**Kick-off memo: low-profile pallet forklift AGV**

System integrators want a small driverless forklift that takes a pallet straight off the floor, carries it through narrow aisles and sets it down anywhere. They build it into their own warehouse installations, so it must need no pallet stands or floor tracks, and must talk to their fleet software over WLAN.

**What it must do**
- Pallets: EUR to EN 13698-1, 1,200 x 800 x 144 mm, entered at the short end. Each opening there is 227 mm wide and 100 mm high.
- Load: 1,000 kg, with its centre of gravity up to 900 mm above the floor.
- Size: at most 1,600 mm long, 1,300 mm wide and 900 mm high. It turns on the spot, laden, in a 1.9 m aisle.
- The carried pallet's underside is at most 200 mm above the floor.
- Mass without load: at most 450 kg, for the service van's tail lift.
- Speed 1.5 m/s laden, with a stop from that speed within 1.5 m.
- One lift stroke takes at most 15 s.
- Six hours of work on a charge. The integrators' docking chargers supply 48 V.
- Duty: 50,000 pallets in five years, indoors, dry, 5 to 40 °C, on smooth level concrete.
- People walk around it: detection on all sides, to ISO 3691-4.

**Business**
- 200 a year, at a works cost of at most €20,000.
- We have the usual machine builder's workshop for cutting, forming, joining, machining and assembly. Outside suppliers cover castings, forgings, mouldings, extrusions, gears, springs, heat treatment, coatings, printed parts and electronics.

Please come back with a layout, the load cases behind it, and an honest list of what it does not meet.

The designer's answer:

## What a pallet on the floor asks

The forks enter under 100 mm of height, so I close them to 90 mm. The worst cases are 500 kg on each fork at pick-up, and 9.81 kN on the robot in travel.

## Where the tonne stands

| Layout | At the brief's limits | Result |
|---|---|---|
| Fixed forks behind a driving head | It turns about the pallet's near edge: √(1,200² + 400²) = 1,265 mm radius, a 2.5 m circle | Exceeds 1.9 m |
| Forks run out on a cantilever | 9.81 kN × 0.855 m behind the rear castors = 8.4 kN m; a 450 kg robot holds 1.9 kN m | Tips |
| Forks with their own feet, drawn back between decks | The floor carries the lift, the decks carry the journey | Chosen |

The robot backs up to the pallet, lets its fork wheels down and runs the forks out. They lift, and the chassis rolls under the load. The forks then close and leave the pallet on three decks at 170 mm. The fork tops rise from 90 to 333 mm, which puts the pallet's underside at 233 mm, 63 mm over the decks before sag.

Two drive wheels at mid length turn the robot about its middle. The body's corners sweep a radius of 845 mm.

## An E-shaped frame with no wheel in the middle

The forks' slots cut the chassis into an E. With a third of the load on it, the centre deck puts 3.27 kN × 0.76 m = 2.5 kN m into the front end. A 100 x 50 x 8 mm box across each slot takes half of that in torsion: 1.24 kN m / (2 × 3,864 mm² × 8 mm) = 20 MPa. The slot and centre walls run through the front beam as diaphragms.

I estimate that the centre deck's tip sinks about 5 mm. The rack sits on that deck, so a roller on the carriage runs 0.3 mm under the rack and keeps the gear in mesh.

## Grip that grows with the load

A laden stop at 1 m/s² needs 1,335 N, or 668 N a wheel. Springs alone could press the drive wheels down. To give 27% of the laden weight they would push with 3.5 kN, and the empty robot weighs only 3.3 kN, so it would rise off its castors.

Instead, each drive wheel shares a rocker with a rear castor. The pivot is 315 mm from the wheel and 125 mm from the castor, so 28% of the pivot's load reaches the wheel, and a small spring of 430 N adds to it. Laden, each wheel carries about 1.77 kN, which grips with 1,060 N at a friction of 0.6.

## Lifting inside 90 mm

Each fork holds two scissors, driven by one right-hand and one left-hand ball screw on a common shaft. Hydraulic cylinders could give the force, but four scissors would have to be kept level under uneven loads, with a pump and hoses as well. The joined screws tie root and tip together mechanically.

The thrust peaks when the pallet is first met, where 1 mm of nut travel lifts the fork 4.5 mm: 2.64 kN × 4.5 = 12 kN on each nut, if both scissors carry alike. The pallet's middle lies 75 mm from midway between the scissors, toward the root, so the root scissor takes about 65%, or 16 kN, while the shaft's torque stays the same. The arms' middle eye lies below the line between the end eyes. On that line the thrust would be 27 kN, and the motor would need about twice its rated torque.

The lower guide rollers at each fork's root have 4 mm of play, so a fork on the floor can pitch without bending the carriage.

## Running the forks out

The carriage runs on cam followers over hardened rails and travels 1,165 mm. The forks' heels then stand 8 mm beyond the wall guards, so the pallet rises clear. A rack for each fork would drive more evenly but needs a second gear, and a cross shaft or a second motor to turn it. The cost aim decides for one rack on the centre deck, with acetal pads against skewing.

| Axis | Needed | Available |
|---|---|---|
| Each drive wheel | 668 N × 0.075 m = 50 N m to stop | 35 N m rated, 105 peak |
| Reach | 1,080 kg × 9.81 × 0.03 rolling = 318 N | 590 N rated, 1,700 peak |
| Each lift shaft | 2 × 12 kN × 5 mm / (2π × 0.9) = 21 N m | 24 N m rated, 61 peak; coupling 80 |

The lift's thrust bearings hold 28 kN static. If one scissor jams, its nut takes the whole torque: 24 N m × 2π × 0.9 / 5 mm = 27 kN. The driver must therefore hold the motor to its rated torque, and the ball nuts' static rating is to be checked against the same 27 kN.

## Pieces that need no tools

At 200 robots a year and €20,000 each, dedicated moulds and dies would not pay. Plate, sheet and bar do the work, and many pieces fit both sides.

| Pieces | Material | Process and what it asks |
|---|---|---|
| Frame, carriage plates | S235 | Laser, saw, weld; rail and rack seats milled afterwards in one set-up |
| Fork channels, scissor arms, rockers | S355 | Laser; channels bent, arm eyes reamed in one jig |
| Decks | S235, 4 mm | Laser, countersunk |
| Tower, covers | DC01 | Laser, bend or roll |
| Rails | Hardened shaft steel | Bought hard, ground; screwed from behind |
| Uprights, trunnions | 42CrMo4 | Milled; turned |
| Scissor pins, fork axles | 16MnCr5 | Turned, case-hardened, ground |
| Pivot blocks, rack, gear | C45 | Milled; teeth cut |
| Guide pads | Acetal | Laser, countersunk |
| Electronics plate | Aluminium 5052 | Laser, tapped |

Drive units, gearmotors, castors, ball screws, cam followers, sensors and battery are bought.

## Power and cables

A 48 V, 40 Ah battery stands in the tower. The three carriage motors have built-in drivers, so the drag chain holds only four 6 mm cables: two supply cores, the bus and the sensors. Its 48 mm radius is eight cable diameters. Coiled cords follow the rising forks.

## Assembly and service

1. Weld, mill and coat the frame, then fit rails, rack, drives, castors and centre deck.
2. Fit battery and electronics.
3. Build the forks upside down and level their scissors before the shaft coupling is tightened.
4. Slide the carriage in from the open end, then fit end stops, reach drive and chain.
5. Lower the finished tower shell, then fit covers and side decks.

The battery leaves through the tower's back. A lever frees the reach brake by hand, so a dead robot's carriage can be drawn out of the way.

## Check against the brief

| Target | Verdict |
|---|---|
| EUR pallet | Met: forks 170 mm wide, 90 mm high, spanning 574 mm, for openings of 227 x 100 mm |
| 1,000 kg | The lift takes 21 of 24 N m before friction in the scissors' pins, so it is to be tested; frame, decks and forks to be proof-loaded |
| Centre of gravity at 900 mm | Met: raised 170 mm by the decks, the load alone tips at 9.81 × 185/1,070 = 1.7 m/s², against a 1 m/s² stop |
| Size | Met: about 1,430 x 1,144 x 800 mm over spotlight, guards and bumper, of 1,600 x 1,300 x 900 mm |
| 1.9 m aisle | Met: 1.69 m |
| Pallet underside 200 mm | Met: 170 mm |
| 450 kg | Estimated 335 kg; to be weighed |
| 1.5 m/s | Not shown: 1,150°/s on a 75 mm radius is 1.505 m/s, which 0.3 mm of tyre wear or squash uses up; the drive needs a faster motor or a lower ratio than 15.6:1 |
| Stop in 1.5 m | The ramp takes 1.13 m; reaction time to be tested |
| 15 s lift | Met: 30 turns at 900°/s, 12 s |
| Six hours | 1,920 Wh / 300 W = 6.4 h from a new battery; the mean draw is to be tested, and the capacity left after five years worked out |
| 48 V docking, WLAN | Contacts and antenna fitted; to be tested with the integrators' chargers and fleet software |
| 50,000 pallets, 5 to 40 °C | To be tested |
| Smooth level concrete | Met only where it is flat to about 2 mm under a fork, because the fork axles are rigid. This stays open: the integrators must tell us how flat their floors are, and on rougher ones the axles must be able to tilt |
| Detection on all sides | **Missed** |
| €20,000 | Not costed, which must be done before release; served by one rack, shared pieces and no dedicated tools |

The front scanners sit behind the tower's face and by themselves leave a triangle 890 mm wide and 580 mm deep unseen. A fifth safety scanner therefore hangs on a shelf before the tower, beside the charging contacts, and covers it. It stands out 64 mm, so a docking charger must be narrower than 590 mm; the integrators have yet to confirm that theirs are. The safety edge is only 2 mm proud, behind this scanner and the charging contacts, and cannot stop the robot within its own travel. The fork tip sensors are not safety-rated, and the carriage closes on the tower unguarded. The integrator's risk assessment must cover these points, but it cannot stand in for the missing devices. Before release, the robot must have pressure-sensitive edges at the fork noses and between carriage and tower, and must stop within their give, before anyone is crushed. With the forks away from home, the drivers therefore hold reach and wheels to 100 mm/s, at which the forks run out in 12 s. A ramp of 1 m/s² then takes 5 mm and a reaction of 0.1 s, still to be tested, another 10 mm, so the edges must give at least 15 mm. The reach driver's limit is not safety-rated; how to watch it has to be worked out with the edges. The chassis must grow longer to house these edges: with the forks home only 3 mm is left before the tower, and noses that stand out behind would shade the rear scanners. The brief leaves 170 mm of length for this, and even with all of it the robot turns in 2 × (845 + 85) = 1,860 mm. How that length is shared between tower and noses has to be worked out; the model still lacks the pressure-sensitive edges and the longer chassis.

design.py (build123d, millimetres) builds the pieces and their assembly, and ends with product, the parts list, where each made piece names the folder of its shop programs. Its other words: bodies: what moves as one, the first standing still; joins: how the copies of a body hold; joints: a tree, each at 0 in the pose drawn; stops: copies that meet at the end of a range; loops: pins that close a linkage; couples: gears, screws, belts and cables; rolls: how it runs on the floor; springs: their two ends; cables: drawn only; order: each copy with the way it comes from, and how far; show: about six seconds of the product at work; along: threaded on before the wire is fixed; carries: the load of its use; yearly: how many are made in a year; spec: the ratings, loads, sizes and flows of such a product; drives: what moves each axis; tools: tool points with their payload. Part 1 of 5:

FILE: design.py
"""Low-profile pallet forklift AGV: an E-shaped chassis, a control tower, and two scissor forks that run out of its slots.

x runs from the tower's front to the open end, the robot's left is -y, and the floor is z = 0.
"""
import math

from build123d import *


# ---- Outline
LENGTH, HALF, CORNER_R = 1350, 570, 100
MID = LENGTH / 2
SKIRT_Z, BASE_Z, BASE_T, BASE_INSET = 30, 50, 6, 6
DECK_Z, DECK_T = 170, 4
FRAME_Z = DECK_Z - DECK_T
SLOT_IN, SLOT_OUT = 112, 310
TOWER_D, TOWER_HALF, TOWER_Z, TOWER_CHAMFER, TOWER_T = 150, 445, 655, 45, 2
SEAM_X, SEAM = 160, 0.5
PANEL_T, COVER_T = 2, 1.5

# ---- Welded frame
WALL_T, RACK_WALL_T, RACK_WALL_Z, RIB_T = 8, 12, FRAME_Z - 2, 6
SEAT_X, SEAT_DEPTH, SEAT_PLAY, RAIL_CUTTER, RACK_CUTTER = 102, 2, 0.1, 50, 16  # the seats of both rails and of the rack are milled from above, in one set-up of the welded frame
BEAM_X, BEAM_W, BEAM_H, BEAM_HALF, BEAM_WALL, TORSION_WALL = 20, 50, 100, 415, 6, 8
BEAM_BACK, BEAM_TOP = BEAM_X + BEAM_W, BASE_Z + BEAM_H
BAY_IN, BAY_OUT = SLOT_OUT + WALL_T, 530
WALL_X, SLOT_R = BEAM_X - 6, 25  # the four walls run through the front beam as its diaphragms, and stand proud of it for their welds
FRONT_BEAM_L, TORSION_BOX_L, BEAM_STUB_L = 2 * SLOT_IN - RACK_WALL_T - WALL_T, SLOT_OUT - SLOT_IN, BEAM_HALF - BAY_IN
SIDE_BEAM_T, SIDE_BEAM_HALF = 4, 510
BULKHEAD_X, BULKHEAD_SILL, BULKHEAD_WINDOW_Z = (350, 1030), 74, (72, 152)
WHEEL_WAY_W, WHEEL_WAY_X, LOOM_WAY_Y, LOOM_WAY_Z, OUT_LEAD = 30, 332, (498, 520), (120, 146), (BAY_IN + 20, 147)
WELL_X = BULKHEAD_X[0] + RIB_T + 7  # a drive unit's well starts at the front bulkhead's weld, so that the encoder's cable dips into it with the rocker
RIB_X, RIB_Y, RIB_SCREWS = (190, 520, 736, LENGTH - COVER_T - RIB_T), -38, [(-20, 100), (90, 100)]
CASTOR_X, CASTOR_Y, CASTOR_Z, CASTOR_TRAIL, CASTOR_WHEEL_D = 265, (BAY_IN + BAY_OUT) / 2, 100, 22, 65
REAR_CASTOR_X, CASTOR_WELL_R = 1115, 68
CASTOR_HOLES = [(x, y) for x in (-40, 40) for y in (-30, 30)]
BRIDGE_X, BRIDGE_T, BRIDGE_ROOT_R, BRIDGE_SNIPE, BRIDGE_WAY = (168, BULKHEAD_X[0]), 10, 20, 8, 20
CORNER_BRIDGE_U, CORNER_LEG = (130, 180), (208, 474)
TUBE, TUBE_WALL = 30, 4
POST_X, POST_Y, POST_TOP = 45, 400, 600
BEARER_Y, BEARER_X, BEARER_L, BEARER_W, BEARER_H = (-350, -150), 26, 118, 12, 22
LUG, LUG_T = 20, 10
EDGE_PORT = (112, 380)
CARRIER_T, CARRIER_H, EDGE_LEAD_HOLE = 3, BASE_Z - BASE_T - SKIRT_Z, 6

# ---- Decks
INNER_SCREW_Y, OUTER_SCREW_Y = SLOT_OUT + 18, HALF - 17
INNER_SCREW_X = {-1: (550, 800, 1050), 1: (550, 800, 1050, 1300)}
OUTER_SCREW_X = (225, 705, 1125)  # the right deck's are the same as the left one's
EYE_X, EYE_Y, EYE_OPENING, EYE_THREAD = 115, 472, 42, 10
GAP_Y, HATCH_END, TROUGH_Y, TROUGH_Z, TROUGH_T = -80, 742, 28, 157, 3
CENTRE_SCREW_Y, HATCH_SCREW_X, CENTRE_SCREW_X, CENTRE_LUG = -53, (235, 445, 655), (835, 1045), (843, SLOT_IN - WALL_T - LUG / 2)
STRINGER_X, STRINGER_T, STRINGER_W, STRINGER_FOOT_X = (110, 1155), 3, 37, (150, 470, 790, 1110)
TROUGH_SCREWS = [(x + RIB_T / 2, 40) for x in RIB_X[:2]]
PANEL_SCREWS = [(x, HALF - 15) for x in (-440, 0, 440)]
END_COVER_X = 1257

# ---- Corners; u is measured from the end of the robot
RECESS_Z, SHELF_T = 95, 3
RECESS_U = {"front": 140, "rear": SEAM_X - 2}
RECESS_Y = {"front": TOWER_HALF + SEAM, "rear": BAY_IN + 12}  # the rear recess opens up to the slot, so that the two scanners' fields meet 145 behind the robot
RECESS_R = {"front": 78, "rear": 120}
LIGHT_Z, LIGHT_H, LIGHT_START, LIGHT_U = 145, 8, 4, 115
SCANNER_AT, SCANNER_D, SCANNER_HOLES = (75, 503), 50, [(-23, -23), (23, 23)]
SHELF_SCREWS = {"front": [(197, 462), (197, 510)], "rear": [(140, 430), (140, 512)]}

# ---- Rails, rack and stops
RAIL_Z, RAIL_H, RAIL_T, RAIL_X = 133, 20, 20, (BEAM_BACK + 2, LENGTH - 2)
RAIL_FACE, RAIL_MOUTH, RAIL_HOLE, RAIL_RELIEF_X, RAIL_RELIEF = SLOT_OUT + SEAT_DEPTH - RAIL_T, 11, 8, SEAT_X + 2, SEAT_DEPTH + 0.3
RAIL_SCREW_PITCH, DRIVER_WAY = 90, 14
RAIL_SCREW_X = [112] + [147 + RAIL_SCREW_PITCH * k for k in range(13)] + [1282, 1314, 1334]
MODULE, GEAR_TEETH, GEAR_W, GEAR_HUB_D, GEAR_HUB_L, BACKLASH = 2, 50, 10, 30, 13, 0.2
GEAR_X, RACK_Z, RACK_W, RACK_H, RACK_X = 140, 155, 12, 24, (-30, 1195)
GEAR_R, PITCH = MODULE * GEAR_TEETH / 2, MODULE * math.pi
GEAR_Z, GEAR_Y = RACK_Z + GEAR_R, -SLOT_IN + RACK_WALL_T
RACK_Y, RACK_GAPS = GEAR_Y - SEAT_DEPTH, range(-4, 190)
RACK_SCREW_X, RACK_SCREW_Z, RACK_HOLE, RACK_COUNTERBORE = [25 + 185 * k for k in range(7)], -13, 5.5, (9, 4)
RACK_FOOT = RACK_Z + MODULE - RACK_H
MOTOR_SHAFT, MOTOR_SHAFT_L, KEY_W, KEY_TO = 14, 30, 5, 9.3  # 60 mm planetary gearhead: pilot 40, 4 x M5 on a circle of 52
MOTOR_SIZE, MOTOR_PILOT, WASHER_T = 60, 40, 1.2
MOTOR_HOLES = [(26 * math.cos(a), 26 * math.sin(a)) for a in (math.radians(45 + 90 * k) for k in range(4))]
REACH, BUFFER_L, BUFFER_Z = 1165, 10, 68  # fully out, the forks' heels stand beyond the wall guards
DOG_X, DOG_L, DOG_W, DOG_H = 83, 43, 16, 20
STOP_X, STOP_L, STOP_T, STOP_H, STOP_HOLES = DOG_X + DOG_L + REACH + BUFFER_L, 45, 18, 25, (22, 36)
GUARD_Z, GUARD_DEPTH = 118, 12
BUTTON_AT, BUTTON_D, BUTTON_H, BUTTON_STEM = (1320, 62), 20, 3, 10.5
WINDOW_X, WINDOW_Z, WINDOW_W, WINDOW_H, WINDOW_SCREWS = 1281, 101, 32, 30, (-23, 23)
WINDOW_EAR_Z, WINDOW_EAR_H = WINDOW_Z - 5, 20
SWITCH_L, SWITCH_W, SWITCH_T, SWITCH_HOLES, SWITCH_LEAD = 28, 16, 12, (-8, 2), 32
DOG_GAP = 1.5
SWITCH_Z = BUFFER_Z + DOG_H / 2 + DOG_GAP + SWITCH_W / 2
HOME_SWITCH, OUT_SWITCH = (DOG_X + DOG_L - 12, SWITCH_Z), (DOG_X + REACH + 14, SWITCH_Z)  # on the left slot wall, over the stop dog's way
SLOW_SWITCH = (1192, 156)
SWITCH_BRACKET_X, SWITCH_FOOT = (1178, END_COVER_X - 1), [(1192, -50), (1242, -50)]

# ---- Traction
WHEEL_D, WHEEL_W, WHEEL_Y = 150, 50, 473
AXLE_Z = WHEEL_D / 2
ROCKER_Y, ROCKER_T, ROCKER_PIVOT, ROCKER_SWING = 423, 12, (315, 95), 2  # the wheel rises or drops 13 against the line of the castors
ROCKER_H, ROCKER_BOX_X, ROCKER_BOX_H, ROCKER_BOX_W, ROCKER_BOX_T = 70, (52, 339), 60, 30, 3
HUB_D, HUB_L = 68, 65
HUB_HOLES = [(18 * a, 18 * b) for a in (-1, 1) for b in (-1, 1)]
GEARBOX_HOLES = [(35 * a, 35 * b) for a in (-1, 1) for b in (-1, 1)]
SPRING_AT, SEAT_Z, SEAT_T, SEAT_RISE = (-115, 470), 66, 8, 15.5
SPRING_D, SPRING_WIRE, SPRING_L, SPRING_FREE = 36, 4.5, 80, 112  # 430 N, which adds 370 N to the wheel's share of the weight
ROCKER_TUBE_D, ROCKER_TUBE_BORE, ROCKER_TUBE_L, PIN_BOSS_D, PIN_BOSS_T = 33, 17, 196, 42, 12
CASTOR_SEAT = (100, 80)
PIN_D, BUSH_D, BUSH_L, BIG_PIN_D, BIG_BUSH_D = 16, 18, 10, 20, 23
WHEEL_CLIP, WHEEL_CLIP_SIZE, CLIP_FOOT, CLIP_FOOT_T = (385, 133), (16, 22), 9, 3
CLIP_GROOVE, CLIP_T, GROOVE_W = 12, 1.3, 1.35  # DIN 6799 size 12

# ---- Carriage. All of it stays ahead of the forks' heels, so a pallet rises clear of it
FORK_Y = 202
CROSS_X, CROSS_T, CROSS_Z, PORTAL_Y, PORTAL_Z, CROSS_WAIST = 153, 8, (72, 490), 120, 268, 430
CROSS_BACK = CROSS_X + CROSS_T
FRAME_RIB_Z, FRAME_RIB_W, FRAME_RIB_T, FRAME_RIB_HALF = 410, 25, 10, 135
UPRIGHT_Y, UPRIGHT_W, UPRIGHT_T, UPRIGHT_L, UPRIGHT_SCREW_Y, UPRIGHT_SCREWS = 42, 38, 22, 410, 17.5, (-186, -62, 62, 186)
ROLLER_D, SMALL_ROLLER_D, ROLLER_W, ROLLER_COLLAR, ROLLER_STAND, ECCENTRIC_D = 26, 22, 12, 0.6, 13, 13  # cam followers KRV26, KRVE26 and KRV22
STUD_D, ROLLER_STUD, ROLLER_THREAD, ROLLER_WASHER = 10, 23, 12, 2  # M10 x 1
TRACK_X, TRACK_W, TRACK_DEPTH = UPRIGHT_W / 2, ROLLER_D + 0.1, 13  # 1 is left between a stud's head and the groove's floor
POCKET_D, POCKET_OFFSET, POCKET_RUN = SMALL_ROLLER_D + 0.1, 1.2, 9
CHEEK_Y, CHEEK_T, CHEEK_X, CHEEK_Z = 280, 10, (BEAM_BACK + 3, CROSS_BACK + UPRIGHT_W), (52, 300)
CHEEK_ROLLERS = [(x, RAIL_Z + s * (RAIL_H + ROLLER_D + 0.1) / 2) for x in (88, 174) for s in (-1, 1)]
PAD_X, PAD_L, PAD_W, PAD_R, GUIDE_PAD_T, PAD_PLAY, PAD_SCREWS, PAD_SUNK = 136, 108, 19, 5, 5, 0.15, (-30, 30), 1.2
SHIM_T = 0.5
PAD_FLOOR = RAIL_FACE - PAD_PLAY - GUIDE_PAD_T - SHIM_T
REACH_FACE_Y, REACH_BRACKET_T, REACH_BRACKET_Z, REACH_BRACKET_SCREWS = -70, 12, (-31, 155), (80, 110, 140)
REACH_BRACKET_HOLE = 8  # the bracket is set up or down by 1 until the gear has its backlash
HANGER_Y, HANGER_T, HANGER_SCREWS, HANGER_HOLE = REACH_FACE_Y - REACH_BRACKET_T, 6, [(-42, -18), (42, -18)], 7
HOLD_D, HOLD_BORE, HOLD_W, HOLD_PLAY = 24, 8, 7, 0.3  # track roller LR608; its play under the rack is set with a feeler
HOLD_Z, HOLD_COLLAR, HOLD_TAIL_D = RACK_FOOT - HOLD_PLAY - HOLD_D / 2, 1.5, 10
HOLD_GROOVE, HOLD_GROOVE_W, HOLD_CLIP_T = 6, 0.75, 0.7  # DIN 6799 size 6
REACH_MOTOR_L, REACH_PLUG = 180, (38, 100, 35)
GUARD_R, GUARD_Y, GUARD_SCREW_Z = GEAR_R + 4, -108, 15
TONGUE_Y, TONGUE_Z = (GEAR_Y + 1, GAP_Y - 3), RACK_Z + 5  # tongues before and behind the gear keep fingers out of the mesh
LIFT_SWITCH_D, LIFT_SWITCH_L, LIFT_SWITCH_SUNK = 8, 18, 0.3
JUNCTION_AT, JUNCTION_W, JUNCTION_H, JUNCTION_DEPTH, JUNCTION_HOLES = (40, 340), 140, 70, 36, (-77, 77)
LOOP_X, LOOP_CLIP_Z, LOOP_CLIP_SIZE = 183, 470, (9, 9)
CHAIN_Y, CHAIN_W, CHAIN_H, CHAIN_R, CHAIN_BEND_X, CHAIN_END_X = 79, 46, 12, 48, 62, 690
CHAIN_LOW = TROUGH_Z + CHAIN_H / 2
CHAIN_HIGH = CHAIN_LOW + 2 * CHAIN_R
CHAIN_LANES = [CHAIN_Y + 9 * k - 13.5 for k in range(4)]
CHAIN_FOOT_SCREWS, CHAIN_HEAD_SCREWS = [(10, -30), (30, -30)], [(-15, 17), (15, 17)]

# ---- Forks; heights are from the screw's axis. They fit the openings of an EN 13698-1 pallet, 227 x 100, and carry all three of its cross boards
FORK_W, FORK_T, FORK_R, FORK_X, FORK_TOP = 170, 5, 10, (205, 1335), 90
PALLET_L, LIFT, LIFT_GUIDE = 1200, 243, 255  # the working stroke, and what the uprights allow
NUT_ROLLER_D, NUT_ROLLER_W, LIP_Y, LIP_X, LIP_PLAY = 62, BUSH_L, 58, (100, 290), 1.2
ROOF = NUT_ROLLER_D / 2
SCREW_Z = FORK_TOP - FORK_T - ROOF
PIVOT_X = (504, 1256)
HALF_SPAN = (PIVOT_X[1] - PIVOT_X[0]) / 2
ARM_T, INNER_Y, OUTER_Y = 10, 33, 43.5  # the side play is small, so that the outer axle comes up clear of the channel's flanks
ARM_CENTRE, ARM_FOOT = (131, -27), (324, -17)  # from the top eye, scissor shut: the wheels then hang 12 above the floor
FORK_WHEEL_D, FORK_WHEEL_W, INNER_WHEEL_Y, OUTER_WHEEL_Y = 50, 20, 12, 54.5
AXLE_D, AXLE_PLAY, PIVOT_PIN_L, PIVOT_PRESS = 18, 0.03, 30, 0.04
BLOCK_X, BLOCK_W, BLOCK_H, BLOCK_SCREWS = (-44, 20), 65, 60, [(x, y) for x in (-9, 8) for y in (-12, 12)]
THRUST_D, THRUST_BORE, THRUST_W, THRUST_KEEP_Y = 45, 15, 25, 26.5  # ball screw support bearing ZKLN 1545
BLOCK_RELIEF_D, BLOCK_RELIEF, BLOCK_PASS_D = 31, 2, 24
SLEEVE_D, SLEEVE_BORE, SLEEVE_L, SLEEVE_SPIGOT = 30, 21, 60, 8
SCREW_D, SCREW_LEAD, NUT_D, NUT_L = 20, 5, 36, 41  # ball screw 20 x 5 to DIN 69051: nut 36, flange 58, holes on 47
NUT_HOLES = [(23.5 * math.cos(a), 23.5 * math.sin(a)) for a in (math.radians(45 + 90 * k) for k in range(4))]
TRUNNION_D, TRUNNION_T, TRUNNION_W, TRUNNION_L, NUT_ROLLER_Y = 56, 28, 64, 144, 54.5
TRUNNION_STEP, TRUNNION_WASHER = NUT_ROLLER_Y + NUT_ROLLER_W + 0.2, 3
TRUNNION_CLIP = TRUNNION_STEP + TRUNNION_WASHER + 0.1
JOURNAL_D, JOURNAL_X, CLAMP_D, CLAMP_L = 14, 305, 34, 50
LIFT_MOTOR_X, MOTOR_PLATE_T = 365, 8
COUPLING_D, COUPLING_L, COUPLING_AT, TAIL_D, TAIL_KEY, TAIL_X = 50, 50, 14, 12, 4, (-94, -54)
ROOT_Y, ROOT_T, ROOT_LOW, ROOT_LAND, PALLET_SENSOR = 31, 10, -20, 15, (195, 70)
ROOT_ROLLERS = ((CROSS_BACK + TRACK_X - POCKET_OFFSET, 42), (CROSS_BACK + TRACK_X, 150))
TRACK_L = LIFT_GUIDE + ROOT_ROLLERS[1][1] - ROOT_ROLLERS[0][1] - POCKET_RUN
UPRIGHT_Z = SCREW_Z + ROOT_ROLLERS[0][1] + POCKET_RUN + TRACK_L / 2
LIFT_SWITCH_Z = (SCREW_Z + ROOT_ROLLERS[0][1], SCREW_Z + ROOT_ROLLERS[1][1] + LIFT)  # each faces a roller's stud at its end of the working stroke
DUCT_X, DUCT_Z, DUCT_W, DUCT_H = (240, 1270), 16, 8, 10
NOSE_T, NOSE_SCREWS, NOSE_SENSOR = 3, [(-9, -12), (-9, 12)], (40, -30)

# ---- Tower
SCREEN_Z, SCREEN_W, SCREEN_H, SCREEN_CUT, SCREEN_GLASS = 565, 254, 166, (226, 138), (216, 134)
SCREEN_STUDS = [(119 * a, 75 * b) for a in (-1, 1) for b in (-1, 1)]
CONTROL_Y, CONTROL_Z = 174, (615, 555, 495, 415)
BUTTON_HOLE, SMALL_HOLE = 22.3, 19.2  # IEC 60947-5-1 mounting holes
STOP_BUTTON_AT, CUP_AT, CUP_W, CUP_H, CUP_DEPTH = (78, 481), (78, 242), 58, 56, 16
SOCKET_AT, ANTENNA_Z, ANTENNA_H = (90, 305), 34, 12
HOOD_Z, HOOD_W, HOOD_SCREWS, HOOD_CAMERA, HOOD_DIMPLE = 342, 86, [(-30, 35), (30, 35)], (-12, 14), (-4, 25)
CHARGE_Z, CHARGE_W, CHARGE_H, CHARGE_T, CHARGE_R = 128, 174, 70, 16, 7
CHARGE_SCREWS = [(78 * a, 27 * b) for a in (-1, 1) for b in (-1, 1)]
CHARGE_HOLES, CHARGE_HOLE_D, CHARGE_NOTCH, CHARGE_NOTCH_D = [(50 * a, 27 * b) for a in (-1, 1) for b in (-1, 1)], 4, (40, CHARGE_H / 2 + 1), 6
POWER_PAD, POWER_PAD_V, POWER_PAD_SCREWS, SIGNAL_PAD, SIGNAL_PAD_U, PAD_T, PAD_POCKET = (70, 24, 6), 16, (-24, 24), (35, 16, 3.5), 60, 4, 3
TAB, TAB_T = 20, 5
BACK_TAB_Z, SIDE_TAB_X, SILL_Y, SILL_L, SILL_SCREW_X = (200, 400, 590), 125, (-410, 0, 410), 40, 14
TAB_Y = TOWER_HALF - TOWER_T - TAB / 2
CORNER_PORT, TOP_PORTS, SPOT_PORT_Z, LOOM_PORT, LEAD_PORT = (128, 128), [(100, 0), (120, 267)], 24, 30, 10
PEDESTAL_X, PEDESTAL_H, PEDESTAL_TOP, PEDESTAL_BASE, PEDESTAL_FOOT, PEDESTAL_SKIRT = (25, 147), 71, 55, 83, 101, 16
PEDESTAL_SCREWS, PEDESTAL_FRONT_SCREW = [(x, 93 * s) for x in (42, 130) for s in (-1, 1)], (15, 0)
VENT_X, VENT_SLANT, PEDESTAL_HOLE = [42 + 11 * k for k in range(8)], 32, (33, 2)
LIDAR_X, LIDAR_D, LIDAR_PLATE_T = 70, 72, 3
LIDAR_HOLES = [(22 * a, 18 * b) for a in (-1, 1) for b in (-1, 1)]
LIDAR_PLATE_SCREWS = [(x, 38 * s) for x in (38, 104) for s in (-1, 1)]
LIDAR_LIP_GAP, LIDAR_LIP_SCREWS = 3.5, [(-40, -9), (40, -9)]
SPOT_AT, SPOT_TILT, SPOT_W, SPOT_H, SPOT_SCREWS, SPOT_TOP_SCREW = (-11, 62), 30, 64, 48, [(-16, 42), (16, 42)], -3
CAMERA_AT, CAMERA_W, CAMERA_Z, CAMERA_SCREW_Z, CAMERA_FOOT_SCREWS = (78, 267), 62, 55, (46, 54, 62), (-16, 16)
TOWER_SCANNER, TOWER_SHELF, TOWER_SHELF_SCREWS = (-34, 340), (63.5, 42, 64), [(-36, 76), (36, 76)]  # beside the charging contacts, and hidden from the front corners' scanners, so that it shades neither

# ---- Battery and electronics
TRAY_Z, TRAY_T, TRAY_LIP, TRAY_PLAY = BEAM_TOP + BEARER_H, 3, 14, 0.5
BATTERY_X, BATTERY_Y, BATTERY_H = (7, 143), (-380, -115), 297  # 10.7 l: 32 cells of size 40135 and 20 Ah stand in two tiers of 3 x 6 places, and the BMS takes the other four
BATTERY_TOP = TRAY_Z + TRAY_T + BATTERY_H
BATTERY_PLUG_X, BATTERY_PLUG_Z, BATTERY_PLUG_L = (84, 130), (300, 360), 14
BATTERY_PINS = [(96, 315), (118, 315), (110, 345)]  # plus, minus, management
TRAY_SCREWS = [(x, y) for x in (45, 125) for y in BEARER_Y]
STRAP_Y, STRAP_L, STRAP_W, STRAP_H, STRAP_T, STRAP_GAP = sum(BATTERY_Y) / 2, 160, 56, 33, 3, 2
STRAP_SCREWS = [(STRAP_Y + y, BATTERY_TOP + 24) for y in (-60, 0, 60)]
RACK_PLATE_X, RACK_PLATE_T = POST_X + TUBE / 2, 4
GEAR_FACE = RACK_PLATE_X + RACK_PLATE_T
PLATE_SCREWS = [(-POST_Y, 505), (-POST_Y, 580), (POST_Y, 230), (POST_Y, 580)]
UNITS = {  # places (y, z) on the electronics plate, width, height, depth
    "Servo driver": ([(-235, 534), (-235, 584)], 46, 110, 60),
    "Sounder": ([(-350, 570)], 60, 60, 40),
    "Computer": ([(5, 535)], 150, 110, 55),
    "Safety controller": ([(135, 535)], 68, 100, 70),
    "Converter": ([(325, 375)], 96, 100, 40),
    "Contactor": ([(142, 255), (240, 255)], 50, 56, 60),
    "Fuse holder": ([(144, 385)], 56, 70, 44),
    "Power terminal": ([(222, 385)], 84, 60, 60),
}
LYING = ("Servo driver",)  # these lie over the battery, with their tops toward the middle
EAR, EAR_T, PLUG = 7, 3, 8
BOARD_AT, BOARD_W, BOARD_H, BOARD_T, BOARD_STANDOFF = (280, 535), 150, 84, 1.6, 12
BOARD_HOLES = [(70 * a, 37 * b) for a in (-1, 1) for b in (-1, 1)]
BOARD_SOCKETS = {  # place, pins and series; a plug fits only sockets of its own pin-out, and the charge contactor's fits no other
    "bus": (-55, 35, 3, "PH"), "home": (-40, 35, 3, "XH"), "spot": (-10, 35, 2, "XH"),
    "front left light": (5, 35, 2, "XH"), "rear left light": (20, 35, 2, "XH"), "front right light": (35, 35, 2, "XH"), "rear right light": (50, 35, 2, "XH"),
    "trunk": (-52, -35, 8, "XH"), "right controls": (-31, -35, 4, "XH"), "left controls": (-14, -35, 5, "XH"), "pilot": (0, -35, 2, "PH"),
    "out": (13, -35, 3, "XH"), "fork home": (26, -35, 3, "XH"), "coil": (40, -35, 2, "Micro-Fit"), "supply": (55, -35, 2, "VH"),
}
BEND_RADII = 3.2
PLATE_PORTS = [(50, 455), (270, 460)]

CENTRE_DEPTH = 3
CENTRE_HOLE = CENTRE_DEPTH * math.tan(math.radians(30))
CLEARANCE = {3: 3.4, 4: 4.5, 5: 5.5, 6: 6.6, 8: 9}
COARSE = {3: 0.5, 4: 0.7, 5: 0.8, 6: 1, 8: 1.25, 10: 1.5, 12: 1.75}
CLINCH_HOLE = {3: 4.2, 4: 5.4, 5: 6.4}
X, Y, Z = Vector(1, 0, 0), Vector(0, 1, 0), Vector(0, 0, 1)
CUT = Mode.SUBTRACT

# The scissors stand shut, as they do in travel. The screws open them until their wheels meet the floor, and the fork then rises on its wheels.
ARM_L = math.hypot(*ARM_FOOT)
FOOT_DROP = SCREW_Z - FORK_WHEEL_D / 2
NUT_X = 2 * ARM_CENTRE[0]
NUT_TRAVEL = NUT_X - (NUT_L - TRUNNION_T / 2) - BLOCK_X[1] - SLEEVE_L
FULL_OPENING = math.degrees(math.acos((NUT_X - NUT_TRAVEL) / 2 / math.hypot(*ARM_CENTRE)) + math.atan2(ARM_CENTRE[1], ARM_CENTRE[0]))


def screw_turn(lift):
    """Degrees by which a lift screw is turned from shut when its fork stands at that lift on its wheels."""
    opening = math.degrees(math.asin((FOOT_DROP + lift) / ARM_L) + math.asin(ARM_FOOT[1] / ARM_L))
    return (NUT_X - 2 * Vector(ARM_CENTRE[0], 0, ARM_CENTRE[1]).rotate(Axis.Y, opening).X) * 360 / SCREW_LEAD


# ================================================================ Sketches and features
def outline(corners):
    """A face through corners (x, y) or (x, y, radius)."""
    points, edges, ends = [Vector(c[0], c[1]) for c in corners], [], []
    for k, corner in enumerate(corners):
        here, radius = points[k], corner[2] if len(corner) > 2 else 0
        back, on = (points[k - 1] - here).normalized(), (points[(k + 1) % len(points)] - here).normalized()
        half = math.acos(max(-1, min(1, back.dot(on)))) / 2
        run = radius / math.tan(half)
        ends.append((here + back * run, here + (back + on).normalized() * (radius / math.sin(half) - radius) if radius else None, here + on * run))
    for before, (start, crown, end) in zip(ends[-1:] + ends, ends):
        if (start - before[2]).length > 1e-6:
            edges.append(Edge.make_line(before[2], start))
        if crown is not None:
            edges.append(Edge.make_three_point_arc(start, crown, end))
    face = Face(Wire(edges))
    return face if face.normal_at().Z > 0 else -face


def oblong(u, v, radius=0):
    """A rectangle from u[0] to u[1] and v[0] to v[1]."""
    return outline([(u[0], v[0], radius), (u[1], v[0], radius), (u[1], v[1], radius), (u[0], v[1], radius)])


def about(centre, size):
    return centre - size / 2, centre + size / 2


def folded(path, t, radius):
    """The section of a bent sheet: its metal lies left of the path. A third number in a point is that bend's inside radius."""
    points, near, far = [Vector(p[0], p[1]) for p in path], [], []
    ways = [(b - a).normalized() for a, b in zip(points, points[1:])]
    for point, given, before, after in zip(points, path, ways[:1] + ways, ways + ways[-1:]):
        turn, inside = before.cross(after).Z, given[2] if len(given) > 2 else radius
        other = point + Z.cross(before + after) * (t / (1 + before.dot(after)))
        radii = (0, 0) if abs(turn) < 1e-9 else (inside + t, inside) if turn > 0 else (inside, inside + t)
        near.append((point.X, point.Y, radii[0]))
        far.append((other.X, other.Y, radii[1]))
    return outline(near + far[::-1])


def belted(circles):
    """A face whose edge runs anticlockwise round circles (x, y, radius); a negative radius is a hollow."""
    runs, edges = [], []
    for (x0, y0, r0), (x1, y1, r1) in zip(circles, circles[1:] + circles[:1]):
        angle = math.atan2(y1 - y0, x1 - x0) - math.acos((r0 - r1) / math.hypot(x1 - x0, y1 - y0))
        out = Vector(math.cos(angle), math.sin(angle))
        runs.append((Vector(x0, y0) + out * r0, Vector(x1, y1) + out * r1))
    for before, run in zip(runs[-1:] + runs, runs):
        edges += [Edge.make_tangent_arc(before[1], (before[1] - before[0]).normalized(), run[0]), Edge.make_line(*run)]
    return Face(Wire(edges))


def block(x, y, z, mode=Mode.ADD):
    x, y, z = sorted(x), sorted(y), sorted(z)
    add(Solid.make_box(x[1] - x[0], y[1] - y[0], z[1] - z[0], Plane((x[0], y[0], z[0]))), mode=mode)


def rods(points, way, d, length, mode=Mode.ADD):
    add([Solid.make_cylinder(d / 2, length, Plane(Vector(p), z_dir=way)) for p in points], mode=mode)


def drill(points, way, d, depth):
    rods(points, way, d, depth, CUT)


def countersink(points, way, m, depth, sunk=0):
    """Clearance holes for ISO 10642 screws, whose heads may lie sunk."""
    drill(points, way, CLEARANCE[m], depth)
    add([Solid.make_cone(1.12 * m + sunk, CLEARANCE[m] / 2, 1.12 * m + sunk - CLEARANCE[m] / 2, Plane(Vector(p), z_dir=way)) for p in points], mode=CUT)


def tap_blind(points, way, m, depth):
    drill(points, way, m, depth)
    drill(points, way, m - COARSE[m], depth + 2 * COARSE[m])


def turned(profile, mode=Mode.ADD):
    """Revolves a profile (radius, z) about z."""
    revolve(Plane.XZ * outline(profile), Axis.Z, mode=mode)


def both_ends(half, centred=True):
    """The profile of a shaft that is alike at both ends, from one half (radius, z), with centre holes for grinding."""
    end = half[-1][1]
    half = half + ([(CENTRE_HOLE, end), (0, end - CENTRE_DEPTH)] if centred else [(0, end)])
    return [(p[0], -p[1], *p[2:]) for p in reversed(half)] + half


def clip_groove(radius, z):
    return [(radius, z), (CLIP_GROOVE / 2, z), (CLIP_GROOVE / 2, z + GROOVE_W), (radius, z + GROOVE_W)]


def lead_in(radius, z):
    return [(radius, z - 0.5), (radius - 0.5, z)]


def hexagon(across, z, height, mode=Mode.ADD):
    corners = [(across / math.sqrt(3) * math.cos(k * math.pi / 3), across / math.sqrt(3) * math.sin(k * math.pi / 3)) for k in range(6)]
    extrude(Plane.XY.offset(z) * outline(corners), height, dir=Z, mode=mode)


# ================================================================ Welded frame
def make_base_plate():
    """Its top is z = 0."""
    edge, end, r = HALF - BASE_INSET, LENGTH - BASE_INSET, CORNER_R - BASE_INSET
    right = [(LENGTH, SLOT_IN), (BEAM_BACK, SLOT_IN, SLOT_R), (BEAM_BACK, SLOT_OUT, SLOT_R), (end, SLOT_OUT), (end, edge, r), (BASE_INSET, edge, r)]
    well = [(WELL_X, 333, 10), (MID + 85, 333, 10), (MID + 85, 506, 10), (MID - 82, 506, 10), (MID - 82, 436, 10), (WELL_X, 436, 10)]
    with BuildPart() as plate:
        with BuildSketch():
            add(outline(right + [(c[0], -c[1], *c[2:]) for c in reversed(right)]))
            for s in (-1, 1):  # wells for the drive units and castors
                add(outline([(x, s * y, radius) for x, y, radius in well]), mode=CUT)
                with Locations((CASTOR_X, s * CASTOR_Y), (REAR_CASTOR_X, s * CASTOR_Y)):
                    Circle(CASTOR_WELL_R, mode=CUT)
        extrude(amount=-BASE_T)
        drill([(MID + SPRING_AT[0], s * SPRING_AT[1], 0) for s in (-1, 1)], -Z, CLEARANCE[8], BASE_T)
        drill([(x, y, 0) for x, y in tower_feet() + panel_screws() + stringer_feet() + SWITCH_FOOT], -Z, CLEARANCE[5], BASE_T)
        drill([(*EDGE_PORT, 0)], -Z, LEAD_PORT, BASE_T)  # the safety edge's lead
    return plate.part


def tower_feet():
    return [(SILL_SCREW_X, y) for y in SILL_Y] + [(SIDE_TAB_X, s * TAB_Y) for s in (-1, 1)]


def panel_screws():
    return [(MID + x, s * y) for x, y in PANEL_SCREWS for s in (-1, 1)]


def stringer_feet():
    return [(x, CENTRE_SCREW_Y - 5) for x in STRINGER_FOOT_X]


def box_section(wall, length):
    """A length of the front beam along y, about its middle."""
    extrude(Plane.XZ * (oblong(about(0, BEAM_W), about(0, BEAM_H), 1.5 * wall) - oblong(about(0, BEAM_W - 2 * wall), about(0, BEAM_H - 2 * wall), 0.5 * wall)), length / 2, dir=Y, both=True)


def make_front_beam():
    """Box section between the centre deck's walls."""
    with BuildPart() as beam:
        box_section(BEAM_WALL, FRONT_BEAM_L)
    return beam.part


def make_torsion_box():
    """Spans a slot's front end, and takes the centre deck's moment to a side deck. It is welded all round to both walls, and has a buffer's hole for either side."""
    buffer = CHEEK_Y + CHEEK_T / 2 - SLOT_IN - TORSION_BOX_L / 2
    with BuildPart() as beam:
        box_section(TORSION_WALL, TORSION_BOX_L)
        drill([(BEAM_W / 2, s * buffer, BUFFER_Z - BASE_Z - BEAM_H / 2) for s in (-1, 1)], -X, 5, TORSION_WALL)
    return beam.part


def make_beam_stub():
    """Carries a tower post outside a slot wall."""
    with BuildPart() as beam:
        box_section(BEAM_WALL, BEAM_STUB_L)
    return beam.part


def slot_switches():
    """The home switch and the out switch: x, z, and the way along x in which the lead leaves."""
    return (*HOME_SWITCH, 1), (*OUT_SWITCH, -1)


def slot_wall(side):
    """The outer wall of a slot, with the seat of its rail, which runs out in the side cutter's arc. The screws' holes are wide enough to be cut before welding. y = 0 is its face in the slot."""
    seat = about(RAIL_Z, RAIL_H + SEAT_PLAY)
    with BuildPart() as wall:
        with BuildSketch(Plane.XZ):
            add(oblong((WALL_X, LENGTH), (BASE_Z, FRAME_Z)))
            with Locations(*[(x, RAIL_Z) for x in RAIL_SCREW_X]):
                Circle(RAIL_HOLE / 2, mode=CUT)
        extrude(amount=-side * WALL_T)
        block((SEAT_X, LENGTH), (0, side * SEAT_DEPTH), seat, CUT)
        drill([(SEAT_X, side * (SEAT_DEPTH - RAIL_CUTTER / 2), seat[0])], Z, RAIL_CUTTER, RAIL_H + SEAT_PLAY)
        drill([(STOP_X + x, 0, BUFFER_Z) for x in STOP_HOLES], side * Y, CLEARANCE[6], WALL_T)
        tap_blind([(LENGTH, side * WALL_T / 2, GUARD_Z)], -X, 4, 10)
        if side < 0:  # the switches and their cable ways
            drill([(x + way * hole, 0, z) for x, z, way in slot_switches() for hole in SWITCH_HOLES], -Y, 3, WALL_T)
            drill([(x + way * SWITCH_LEAD, 0, z) for x, z, way in slot_switches()], -Y, LEAD_PORT, WALL_T)
    return wall.part


def make_left_slot_wall():
    return slot_wall(-1)


def make_right_slot_wall():
    return slot_wall(1)


def make_rack_wall():
    """The left wall of the centre deck; y = 0 is its inner face, with the rack's seat."""
    with BuildPart() as wall:
        with BuildSketch(Plane.XZ):
            add(oblong((WALL_X, LENGTH), (BASE_Z, RACK_WALL_Z)))
            add(oblong(about(WINDOW_X, WINDOW_W + 1), about(WINDOW_Z, WINDOW_H + 1), 1), mode=CUT)
        extrude(amount=RACK_WALL_T)
        block((SEAT_X, LENGTH), (-SEAT_DEPTH, 0), (RACK_FOOT, RACK_WALL_Z), CUT)
        drill([(SEAT_X, RACK_CUTTER / 2 - SEAT_DEPTH, RACK_FOOT)], Z, RACK_CUTTER, RACK_WALL_Z - RACK_FOOT)
        tap_blind([(GEAR_X + x, -SEAT_DEPTH, RACK_Z + RACK_SCREW_Z) for x in RACK_SCREW_X], -Y, 4, 7.2)
        tap_blind([(WINDOW_X + x, 0, WINDOW_EAR_Z) for x in WINDOW_SCREWS], -Y, 4, 8)
        drill([(BUTTON_AT[0], 0, BUTTON_AT[1])], -Y, BUTTON_STEM, RACK_WALL_T)
    return wall.part


def make_centre_wall():
    """The right wall of the centre deck; y = 0 is its face in the slot."""
    with BuildPart() as wall:
        with BuildSketch(Plane.XZ):
            add(outline([(WALL_X, BASE_Z), (LENGTH, BASE_Z), (LENGTH, FRAME_Z), (HATCH_END - SEAM, FRAME_Z), (HATCH_END - SEAM, DECK_Z), (WALL_X, DECK_Z)]))
            with Locations(*[(GEAR_X + x, RACK_Z + RACK_SCREW_Z) for x in RACK_SCREW_X], *[(WINDOW_X + x, WINDOW_EAR_Z) for x in WINDOW_SCREWS]):
                Circle(DRIVER_WAY / 2, mode=CUT)  # a driver's way to the screws opposite
            add(oblong((TOWER_D - 34, TOWER_D + 2), (80, 120), 8), mode=CUT)  # cable way
        extrude(amount=WALL_T)
        drill([(BUTTON_AT[0], 0, BUTTON_AT[1])], -Y, BUTTON_STEM, WALL_T)
    return wall.part


def make_side_beam():
    """Folded girder behind a side panel, alike at both ends. Its slots are a driver's way to the rail's screws."""
    off = (RAIL_SCREW_X[1] - MID) % RAIL_SCREW_PITCH
    with BuildPart() as beam:
        with BuildSketch(Plane.YZ):
            add(folded([(HALF - PANEL_T - BAY_OUT, FRAME_Z), (0, FRAME_Z), (0, BASE_Z)], SIDE_BEAM_T, SIDE_BEAM_T))
        extrude(amount=SIDE_BEAM_HALF, both=True)
        stations = {s * (x - MID) for x in OUTER_SCREW_X for s in (-1, 1)}
        drill([(x, OUTER_SCREW_Y - BAY_OUT, FRAME_Z) for x in sorted(stations)], -Z, CLINCH_HOLE[5], SIDE_BEAM_T)
        drill([(s * ROCKER_PIVOT[0], 0, ROCKER_PIVOT[1]) for s in (-1, 1)], Y, PIN_D + 0.3, SIDE_BEAM_T)
        with BuildSketch(Plane.XZ):
            with Locations((0, RAIL_Z)):
                with GridLocations(RAIL_SCREW_PITCH, 0, 11, 1):
                    SlotCenterToCenter(2 * off, DRIVER_WAY)
        extrude(amount=-SIDE_BEAM_T, mode=CUT)
    return beam.part


def make_front_bulkhead():
    """Welded across a side deck and to the end of its castor bridge, with which it takes the deck's roll. It is open only for the wheel's cables, the rear corner's loom
    and the out switch's lead. x = 0 is its middle, so that it serves both sides."""
    with BuildPart() as plate:
        with BuildSketch(Plane.YZ):
            add(outline([(BAY_IN + BRIDGE_SNIPE, BASE_Z), (BAY_OUT - BRIDGE_SNIPE, BASE_Z), (BAY_OUT, BASE_Z + BRIDGE_SNIPE), (BAY_OUT, FRAME_Z), (BAY_IN, FRAME_Z), (BAY_IN, BASE_Z + BRIDGE_SNIPE)]))
            add(oblong(about(WHEEL_CLIP[0], WHEEL_WAY_W), BULKHEAD_WINDOW_Z, 10), mode=CUT)
            add(oblong(LOOM_WAY_Y, LOOM_WAY_Z, 10), mode=CUT)
            with Locations(OUT_LEAD):
                Circle(LEAD_PORT / 2, mode=CUT)
        extrude(amount=RIB_T / 2, both=True)
    return plate.part


def make_bulkhead():
    """Across a side deck behind its rocker's pin, with a gap for the rocker and ways for the looms."""
    half, gap = (BAY_OUT - BAY_IN) / 2, 15
    with BuildPart() as plate:
        with BuildSketch(Plane.YZ):
            add(outline([(8 - half, BASE_Z), (half - 8, BASE_Z), (half, BASE_Z + 8), (half, FRAME_Z), (gap, FRAME_Z), (gap, BULKHEAD_SILL, 8), (-gap, BULKHEAD_SILL, 8), (-gap, FRAME_Z), (-half, FRAME_Z), (-half, BASE_Z + 8)]))
            for s in (-1, 1):
                add(oblong(sorted((s * (gap + 12), s * (half - 10))), BULKHEAD_WINDOW_Z, 10), mode=CUT)
        extrude(amount=RIB_T)
    return plate.part


def make_centre_rib():
    """Carries the centre deck and the chain's trough."""
    far, shelf = SLOT_IN - WALL_T, TROUGH_Z - TROUGH_T
    with BuildPart() as rib:
        with BuildSketch(Plane.YZ):
            add(outline([(RIB_Y, BASE_Z), (far - 8, BASE_Z), (far, BASE_Z + 8), (far, shelf), (TROUGH_Y - 1, shelf), (TROUGH_Y - 1, FRAME_Z), (RIB_Y, FRAME_Z)]))
            add(oblong((-6, 76), (64, 126), 10), mode=CUT)
        extrude(amount=RIB_T)
        tap_blind([(RIB_T / 2, TROUGH_SCREWS[0][1], shelf)], -Z, 3, 9)
        drill([(0, y, z) for y, z in RIB_SCREWS], X, 5, RIB_T)
    return rib.part


def clip_screw(size):
    """How far beside its loop's middle a cable clip is screwed down."""
    return -size[0] / 2 - CLIP_FOOT


def make_castor_bridge():
    """Carries a front castor. It runs from the front bulkhead to the beam stub, and takes the side deck's roll into the front beam. Its tongue along the slot wall is
    fillet-welded from above, away from the home switch's threads. z = 0 is its middle, so that it serves both sides."""
    (near, far), top, (inner, outer) = BRIDGE_X, BRIDGE_T / 2, about(WHEEL_CLIP[0], WHEEL_WAY_W)
    end = [(far - BRIDGE_SNIPE, BAY_IN), (far, BAY_IN + BRIDGE_SNIPE), (far, inner), (WHEEL_WAY_X, inner, 10), (WHEEL_WAY_X, outer, 10), (far, outer), (far, BAY_OUT - BRIDGE_SNIPE), (far - BRIDGE_SNIPE, BAY_OUT)]
    with BuildPart() as bridge:
        with BuildSketch():
            add(outline([(BEAM_BACK + BRIDGE_SNIPE, BAY_IN), *end, (near, BAY_OUT), (near, BEAM_HALF, BRIDGE_ROOT_R), (BEAM_BACK, BEAM_HALF), (BEAM_BACK, BAY_IN + BRIDGE_SNIPE)]))
            with Locations(EDGE_PORT):
                Circle(BRIDGE_WAY / 2, mode=CUT)  # the way of the safety edge's lead on the right, and of the home switch's on the left
        extrude(amount=top, both=True)
        drill([(CASTOR_X + x, CASTOR_Y + y, top) for x, y in CASTOR_HOLES], -Z, CLEARANCE[8], BRIDGE_T)
        drill([(u, y, top) for u, y in SHELF_SCREWS["front"]], -Z, CLEARANCE[5], BRIDGE_T)
        drill([(CASTOR_X, WHEEL_CLIP[0] + clip_screw(WHEEL_CLIP_SIZE), top)], -Z, 4, BRIDGE_T)
    return bridge.part


def make_corner_bridge():
    """Carries a rear corner and its lifting bracket, behind the rear castor; its leg reaches forward along the side beam. z = 0 is its middle, so that it serves both sides."""
    (near, far), (leg_u, leg_y) = CORNER_BRIDGE_U, CORNER_LEG
    with BuildPart() as bridge:
        with BuildSketch():
            add(outline([(near, BAY_IN), (far, BAY_IN), (far, leg_y, 8), (leg_u, leg_y, 8), (leg_u, BAY_OUT), (near, BAY_OUT, 8)]))
        extrude(amount=BRIDGE_T / 2, both=True)
        drill([(u, y, BRIDGE_T / 2) for u, y in SHELF_SCREWS["rear"]], -Z, CLEARANCE[5], BRIDGE_T)
    return bridge.part


def make_pin_boss():
    """Welded behind a slot wall, in line with the side beam's hole; takes the inner end of a rocker pin."""
    with BuildPart() as boss:
        with BuildSketch():
            Circle(PIN_BOSS_D / 2)
            Circle((PIN_D + 0.3) / 2, mode=CUT)
        extrude(amount=PIN_BOSS_T)
    return boss.part


def make_edge_carrier():
    """Flat bar welded under half of the base plate's edge, so that the safety edge is backed over its whole height. z = 0 is its middle."""
    near, far, side, inside = BASE_INSET, LENGTH - BASE_INSET, HALF - BASE_INSET, CORNER_R - BASE_INSET - CARRIER_T
    with BuildPart() as carrier:
        with BuildSketch():
            add(folded([(far, BAY_IN), (far, side), (near, side), (near, SEAM)], CARRIER_T, inside))
        extrude(amount=CARRIER_H / 2, both=True)
        drill([(near, EDGE_PORT[1], 0)], X, EDGE_LEAD_HOLE, CARRIER_T)
    return carrier.part

def make_lifting_bracket():
    """Stands on a bridge and takes a DIN 580 M10 eye through the deck's opening."""
    leg = BRIDGE_X[0] + BRIDGE_T - EYE_X
    with BuildPart() as bracket:
        with BuildSketch(Plane.XZ):
            add(folded([(leg, CASTOR_Z + BRIDGE_T), (leg, FRAME_Z), (-26, FRAME_Z)], BRIDGE_T, 12))
        extrude(amount=25, both=True)
        drill([(0, 0, FRAME_Z)], -Z, EYE_THREAD, BRIDGE_T)
        drill([(-15, 0, FRAME_Z)], -Z, 7, BRIDGE_T)
    return bracket.part


def make_deck_lug():
    """Takes a deck screw."""
    with BuildPart() as lug:
        Box(LUG, LUG, LUG_T, align=(Align.CENTER, Align.CENTER, Align.MAX))
        Hole(5 / 2)
    return lug.part


def square_tube(plane, length):
    extrude(plane * (oblong(about(0, TUBE), about(0, TUBE), 1.5 * TUBE_WALL) - oblong(about(0, TUBE - 2 * TUBE_WALL), about(0, TUBE - 2 * TUBE_WALL), 0.5 * TUBE_WALL)), length, dir=plane.z_dir)


def make_tower_post():
    """Carries the electronics plate."""
    with BuildPart() as post:
        square_tube(Plane.XY, POST_TOP - BEAM_TOP)
        drill([(TUBE / 2, 0, z - BEAM_TOP) for z in sorted({z for _, z in PLATE_SCREWS})], -X, 4, TUBE_WALL)
    return post.part


def make_battery_bearer():
    """Lies across the front beam under the battery."""
    with BuildPart() as bearer:
        block((0, BEARER_L), about(0, BEARER_W), about(0, BEARER_H))
        tap_blind([(x - BEARER_X, 0, BEARER_H / 2) for x in sorted({x for x, _ in TRAY_SCREWS})], -Z, 4, 9)
    return bearer.part


# ================================================================ Decks and covers
def deck_screws(side):
    return [(x, side * INNER_SCREW_Y) for x in INNER_SCREW_X[side]] + [(x, side * OUTER_SCREW_Y) for x in OUTER_SCREW_X]


def side_deck(side):
    notch = TOWER_HALF + SEAM
    corners = [(TOWER_D + SEAM, SLOT_OUT, 0), (LENGTH, SLOT_OUT, 1), (LENGTH, HALF, CORNER_R), (0, HALF, CORNER_R), (0, notch, 0), (TOWER_D + SEAM, notch, 0)]
    with BuildPart() as deck:
        with BuildSketch():
            add(outline([(x, side * y, r) for x, y, r in corners]))
            with Locations((EYE_X, side * EYE_Y), (LENGTH - EYE_X, side * EYE_Y)):
                Circle(EYE_OPENING / 2, mode=CUT)
        extrude(amount=-DECK_T)
        countersink([(x, y, 0) for x, y in deck_screws(side)], -Z, 5, DECK_T)
    return deck.part


def make_left_deck():
    return side_deck(-1)


def make_right_deck():
    return side_deck(1)


def centre_screws():
    return [(x, CENTRE_SCREW_Y) for x in CENTRE_SCREW_X] + [CENTRE_LUG]


def make_centre_deck():
    with BuildPart() as deck:
        with BuildSketch():
            add(oblong((HATCH_END, LENGTH), (GAP_Y, SLOT_IN), 1))
        extrude(amount=-DECK_T)
        countersink([(x, y, 0) for x, y in centre_screws()], -Z, 5, DECK_T)
    return deck.part


def make_hatch():
    with BuildPart() as hatch:
        with BuildSketch():
            add(oblong((TOWER_D + SEAM, HATCH_END - 2), (GAP_Y, TROUGH_Y), 1))
        extrude(amount=-DECK_T)
        countersink([(x, CENTRE_SCREW_Y, 0) for x in HATCH_SCREW_X], -Z, 5, DECK_T)
    return hatch.part


def make_chain_trough():
    """The sunken floor beside the hatch, on which the drag chain lies."""
    with BuildPart() as trough:
        with BuildSketch():
            add(oblong((CHAIN_BEND_X - 4, HATCH_END), (TROUGH_Y, SLOT_IN - WALL_T - SEAM), 1))
            add(oblong((CHAIN_END_X + 4, CHAIN_END_X + 38), about(CHAIN_Y, CHAIN_W - 6), 3), mode=CUT)  # cable way
        extrude(amount=-TROUGH_T)
        countersink([(x, y, 0) for x, y in TROUGH_SCREWS], -Z, 3, TROUGH_T)
        drill([(CHAIN_END_X + x, CHAIN_Y + y, 0) for x, y in CHAIN_FOOT_SCREWS], -Z, 3, TROUGH_T)
    return trough.part


def make_stringer():
    """Bright channel under the free edge of the centre deck."""
    web = GAP_Y + SEAM
    with BuildPart() as stringer:
        with BuildSketch(Plane.YZ.offset(STRINGER_X[0])):
            add(folded([(web + STRINGER_W, FRAME_Z), (web, FRAME_Z), (web, BASE_Z), (web + STRINGER_W, BASE_Z)], STRINGER_T, STRINGER_T))
        extrude(amount=STRINGER_X[1] - STRINGER_X[0])
        drill([(x, CENTRE_SCREW_Y, FRAME_Z) for x in HATCH_SCREW_X + CENTRE_SCREW_X], -Z, CLINCH_HOLE[5], STRINGER_T)
        drill([(x, y, BASE_Z) for x, y in stringer_feet()], Z, CLINCH_HOLE[5], STRINGER_T)
    return stringer.part


def make_end_cover():
    """Closes the centre deck's rear."""
    with BuildPart() as cover:
        with BuildSketch(Plane.XY.offset(BASE_Z + SEAM)):
            add(folded([(END_COVER_X, GAP_Y + SEAM), (LENGTH, GAP_Y + SEAM), (LENGTH, SLOT_IN - WALL_T - SEAM)], COVER_T, COVER_T))
        extrude(amount=FRAME_Z - BASE_Z - 2 * SEAM)
        drill([(LENGTH, y, z) for y, z in RIB_SCREWS], -X, CLEARANCE[5], COVER_T)
    return cover.part


def make_side_panel():
    """Its foot is screwed from under the base plate."""
    with BuildPart() as panel:
        with BuildSketch(Plane.YZ):
            add(folded([(-26, BASE_Z), (0, BASE_Z), (0, FRAME_Z - SEAM)], PANEL_T, PANEL_T / 2))
        extrude(amount=MID - SEAM_X - SEAM, both=True)
        drill([(x, y - HALF, BASE_Z) for x, y in PANEL_SCREWS], Z, CLINCH_HOLE[5], PANEL_T)
    return panel.part


def light_band(outer, inner, spare=0):
    """The plan of a light strip between two radii of the corner, about the corner's centre."""
    start = math.radians(LIGHT_START) - spare / CORNER_R
    at = lambda radius, angle: Vector(-radius * math.cos(angle), radius * math.sin(angle))
    run, end = LIGHT_U - CORNER_R + spare, math.pi / 2
    arcs = [Edge.make_three_point_arc(at(r, start), at(r, end / 2), at(r, end)) for r in (outer, inner)]
    return Face(Wire([*arcs, Edge.make_line(at(outer, start), at(inner, start)), *Wire.make_polygon([(0, outer), (run, outer), (run, inner), (0, inner)], close=False).edges()]))


def corner_cover(end):
    """Rolled band over a scanner's recess, drawn for the corner at x = 0, +y."""
    start = TOWER_HALF + SEAM if end == "front" else BAY_IN + SEAM
    with BuildPart() as cover:
        with BuildSketch(Plane.XY.offset(BASE_Z + SEAM)):
            add(folded([(SEAM_X - SEAM, HALF), (0, HALF, CORNER_R - PANEL_T), (0, start)], PANEL_T, 0))
        extrude(amount=FRAME_Z - BASE_Z - 2 * SEAM)
        block((-1, RECESS_U[end] if end == "front" else SEAM_X), (RECESS_Y[end] + (end == "rear") * COVER_T, HALF + 1), (BASE_Z, RECESS_Z), CUT)
        extrude(Plane((CORNER_R, HALF - CORNER_R, LIGHT_Z)) * light_band(CORNER_R + 1, CORNER_R - 3, 0.3), LIGHT_H / 2 + 0.2, dir=Z, both=True, mode=CUT)
    return cover.part


def make_front_right_cover():
    return corner_cover("front")


def make_front_left_cover():
    return mirror(corner_cover("front"), Plane.XZ)


def make_rear_left_cover():
    return corner_cover("rear")


def make_rear_right_cover():
    return mirror(corner_cover("rear"), Plane.XZ)


def recess_wall(end):
    """Curved back of a scanner's recess; z = 0 is its middle, so that it serves both sides."""
    back, u = RECESS_Y[end], RECESS_U[end] + COVER_T
    with BuildPart() as wall:
        with BuildSketch():
            add(folded([(PANEL_T, back), (u, back, RECESS_R[end]), (u, HALF - PANEL_T)], COVER_T, 0))
        extrude(amount=(CASTOR_Z - SHELF_T - BASE_Z - SEAM) / 2, both=True)
    return wall.part


def make_front_recess_wall():
    return recess_wall("front")


def make_rear_recess_wall():
    return recess_wall("rear")


def scanner_shelf(end, inner_edge):
    """Ceiling of a recess: the scanner hangs in it, and it is screwed under a bridge."""
    edge = HALF - PANEL_T
    with BuildPart() as shelf:
        with BuildSketch():
            add(outline([(PANEL_T, RECESS_Y[end]), *inner_edge, (SEAM_X - SEAM, edge), (PANEL_T, edge, CORNER_R - PANEL_T)]))
            with Locations(SCANNER_AT):
                Circle(SCANNER_D / 2 + 1, mode=CUT)
        extrude(amount=SHELF_T / 2, both=True)
        drill([(u, y, SHELF_T / 2) for u, y in SHELF_SCREWS[end]], -Z, CLINCH_HOLE[5], SHELF_T)
        drill([(SCANNER_AT[0] + x, SCANNER_AT[1] + y, SHELF_T / 2) for x, y in SCANNER_HOLES], -Z, CLEARANCE[3], SHELF_T)
    return shelf.part


def make_scanner_shelf():
    tongue = SHELF_SCREWS["front"][0][0] + 11
    return scanner_shelf("front", [(tongue, RECESS_Y["front"], 3), (tongue, BAY_OUT - 4, 3), (SEAM_X - SEAM, BAY_OUT - 4, 3)])


def make_rear_shelf():
    return scanner_shelf("rear", [(SEAM_X - SEAM, RECESS_Y["rear"], RECESS_R["rear"] + COVER_T)])


def make_tower_shelf():
    """Carries the fifth scanner before the tower; x = 0 lies on the tower, and y = 0 is the scanner's middle. The scanner's hole ends 2 short of the bend, so it is cut after bending."""
    (depth, half, low), middle = TOWER_SHELF, TOWER_SCANNER[0]
    with BuildPart() as shelf:
        with BuildSketch(Plane.XZ):
            add(folded([(0, low), (0, CASTOR_Z), (-depth, CASTOR_Z)], SHELF_T, SHELF_T))
        extrude(amount=half, both=True)
        fillet(shelf.edges().filter_by(Axis.Z).group_by(Axis.X)[0], 10)
        drill([(middle, 0, CASTOR_Z)], -Z, SCANNER_D + 2, SHELF_T)
        drill([(middle + x, y, CASTOR_Z) for x, y in SCANNER_HOLES], -Z, CLEARANCE[3], SHELF_T)
        drill([(0, y, z) for y, z in TOWER_SHELF_SCREWS], -X, CLEARANCE[4], SHELF_T)
    return shelf.part


def make_wall_guard():
    """Keeps pallets off the end of a slot wall."""
    with BuildPart() as guard:
        with BuildSketch(Plane.XZ):
            add(outline([(0, -26), (4, -26, 2), (GUARD_DEPTH, -7, 4), (GUARD_DEPTH, 7, 4), (4, 26, 2), (0, 26)]))
        extrude(amount=WALL_T / 2, both=True)
        drill([(GUARD_DEPTH, 0, 0)], -X, CLEARANCE[4], GUARD_DEPTH)
    return guard.part


def wall_button_profile():
    stem, length = BUTTON_STEM / 2 + 0.04, WALL_T - 0.5
    return [(0, -length), (stem - 0.5, -length), (stem, 0.5 - length), (stem, 0), (BUTTON_D / 2, 0), (BUTTON_D / 2, 0.5), (BUTTON_D / 4, BUTTON_H), (0, BUTTON_H)]


def make_wall_button():
    """Pressed into the mouth of a slot, it keeps the fork off the centre deck's wall."""
    with BuildPart() as button:
        turned(wall_button_profile())
    return button.part


# ================================================================ Rails, rack and stops
def make_rail():
    """Hardened and ground track; y = 0 lies in its seat. It is screwed from behind, where a driver has room, and its back is relieved where the seat runs out."""
    with BuildPart() as rail:
        block(RAIL_X, (-RAIL_T, 0), about(0, RAIL_H))
        block((RAIL_X[0], RAIL_RELIEF_X), (-RAIL_RELIEF, 0), about(0, RAIL_H), CUT)
        drill([(x, -RAIL_T, 0) for x in RAIL_SCREW_X], Y, 6, RAIL_T)
        add([Solid.make_cone(RAIL_MOUTH / 2, 3, RAIL_MOUTH / 2 - 3, Plane((x, -RAIL_T, 0), z_dir=Y)) for x in RAIL_SCREW_X], mode=CUT)
    return rail.part
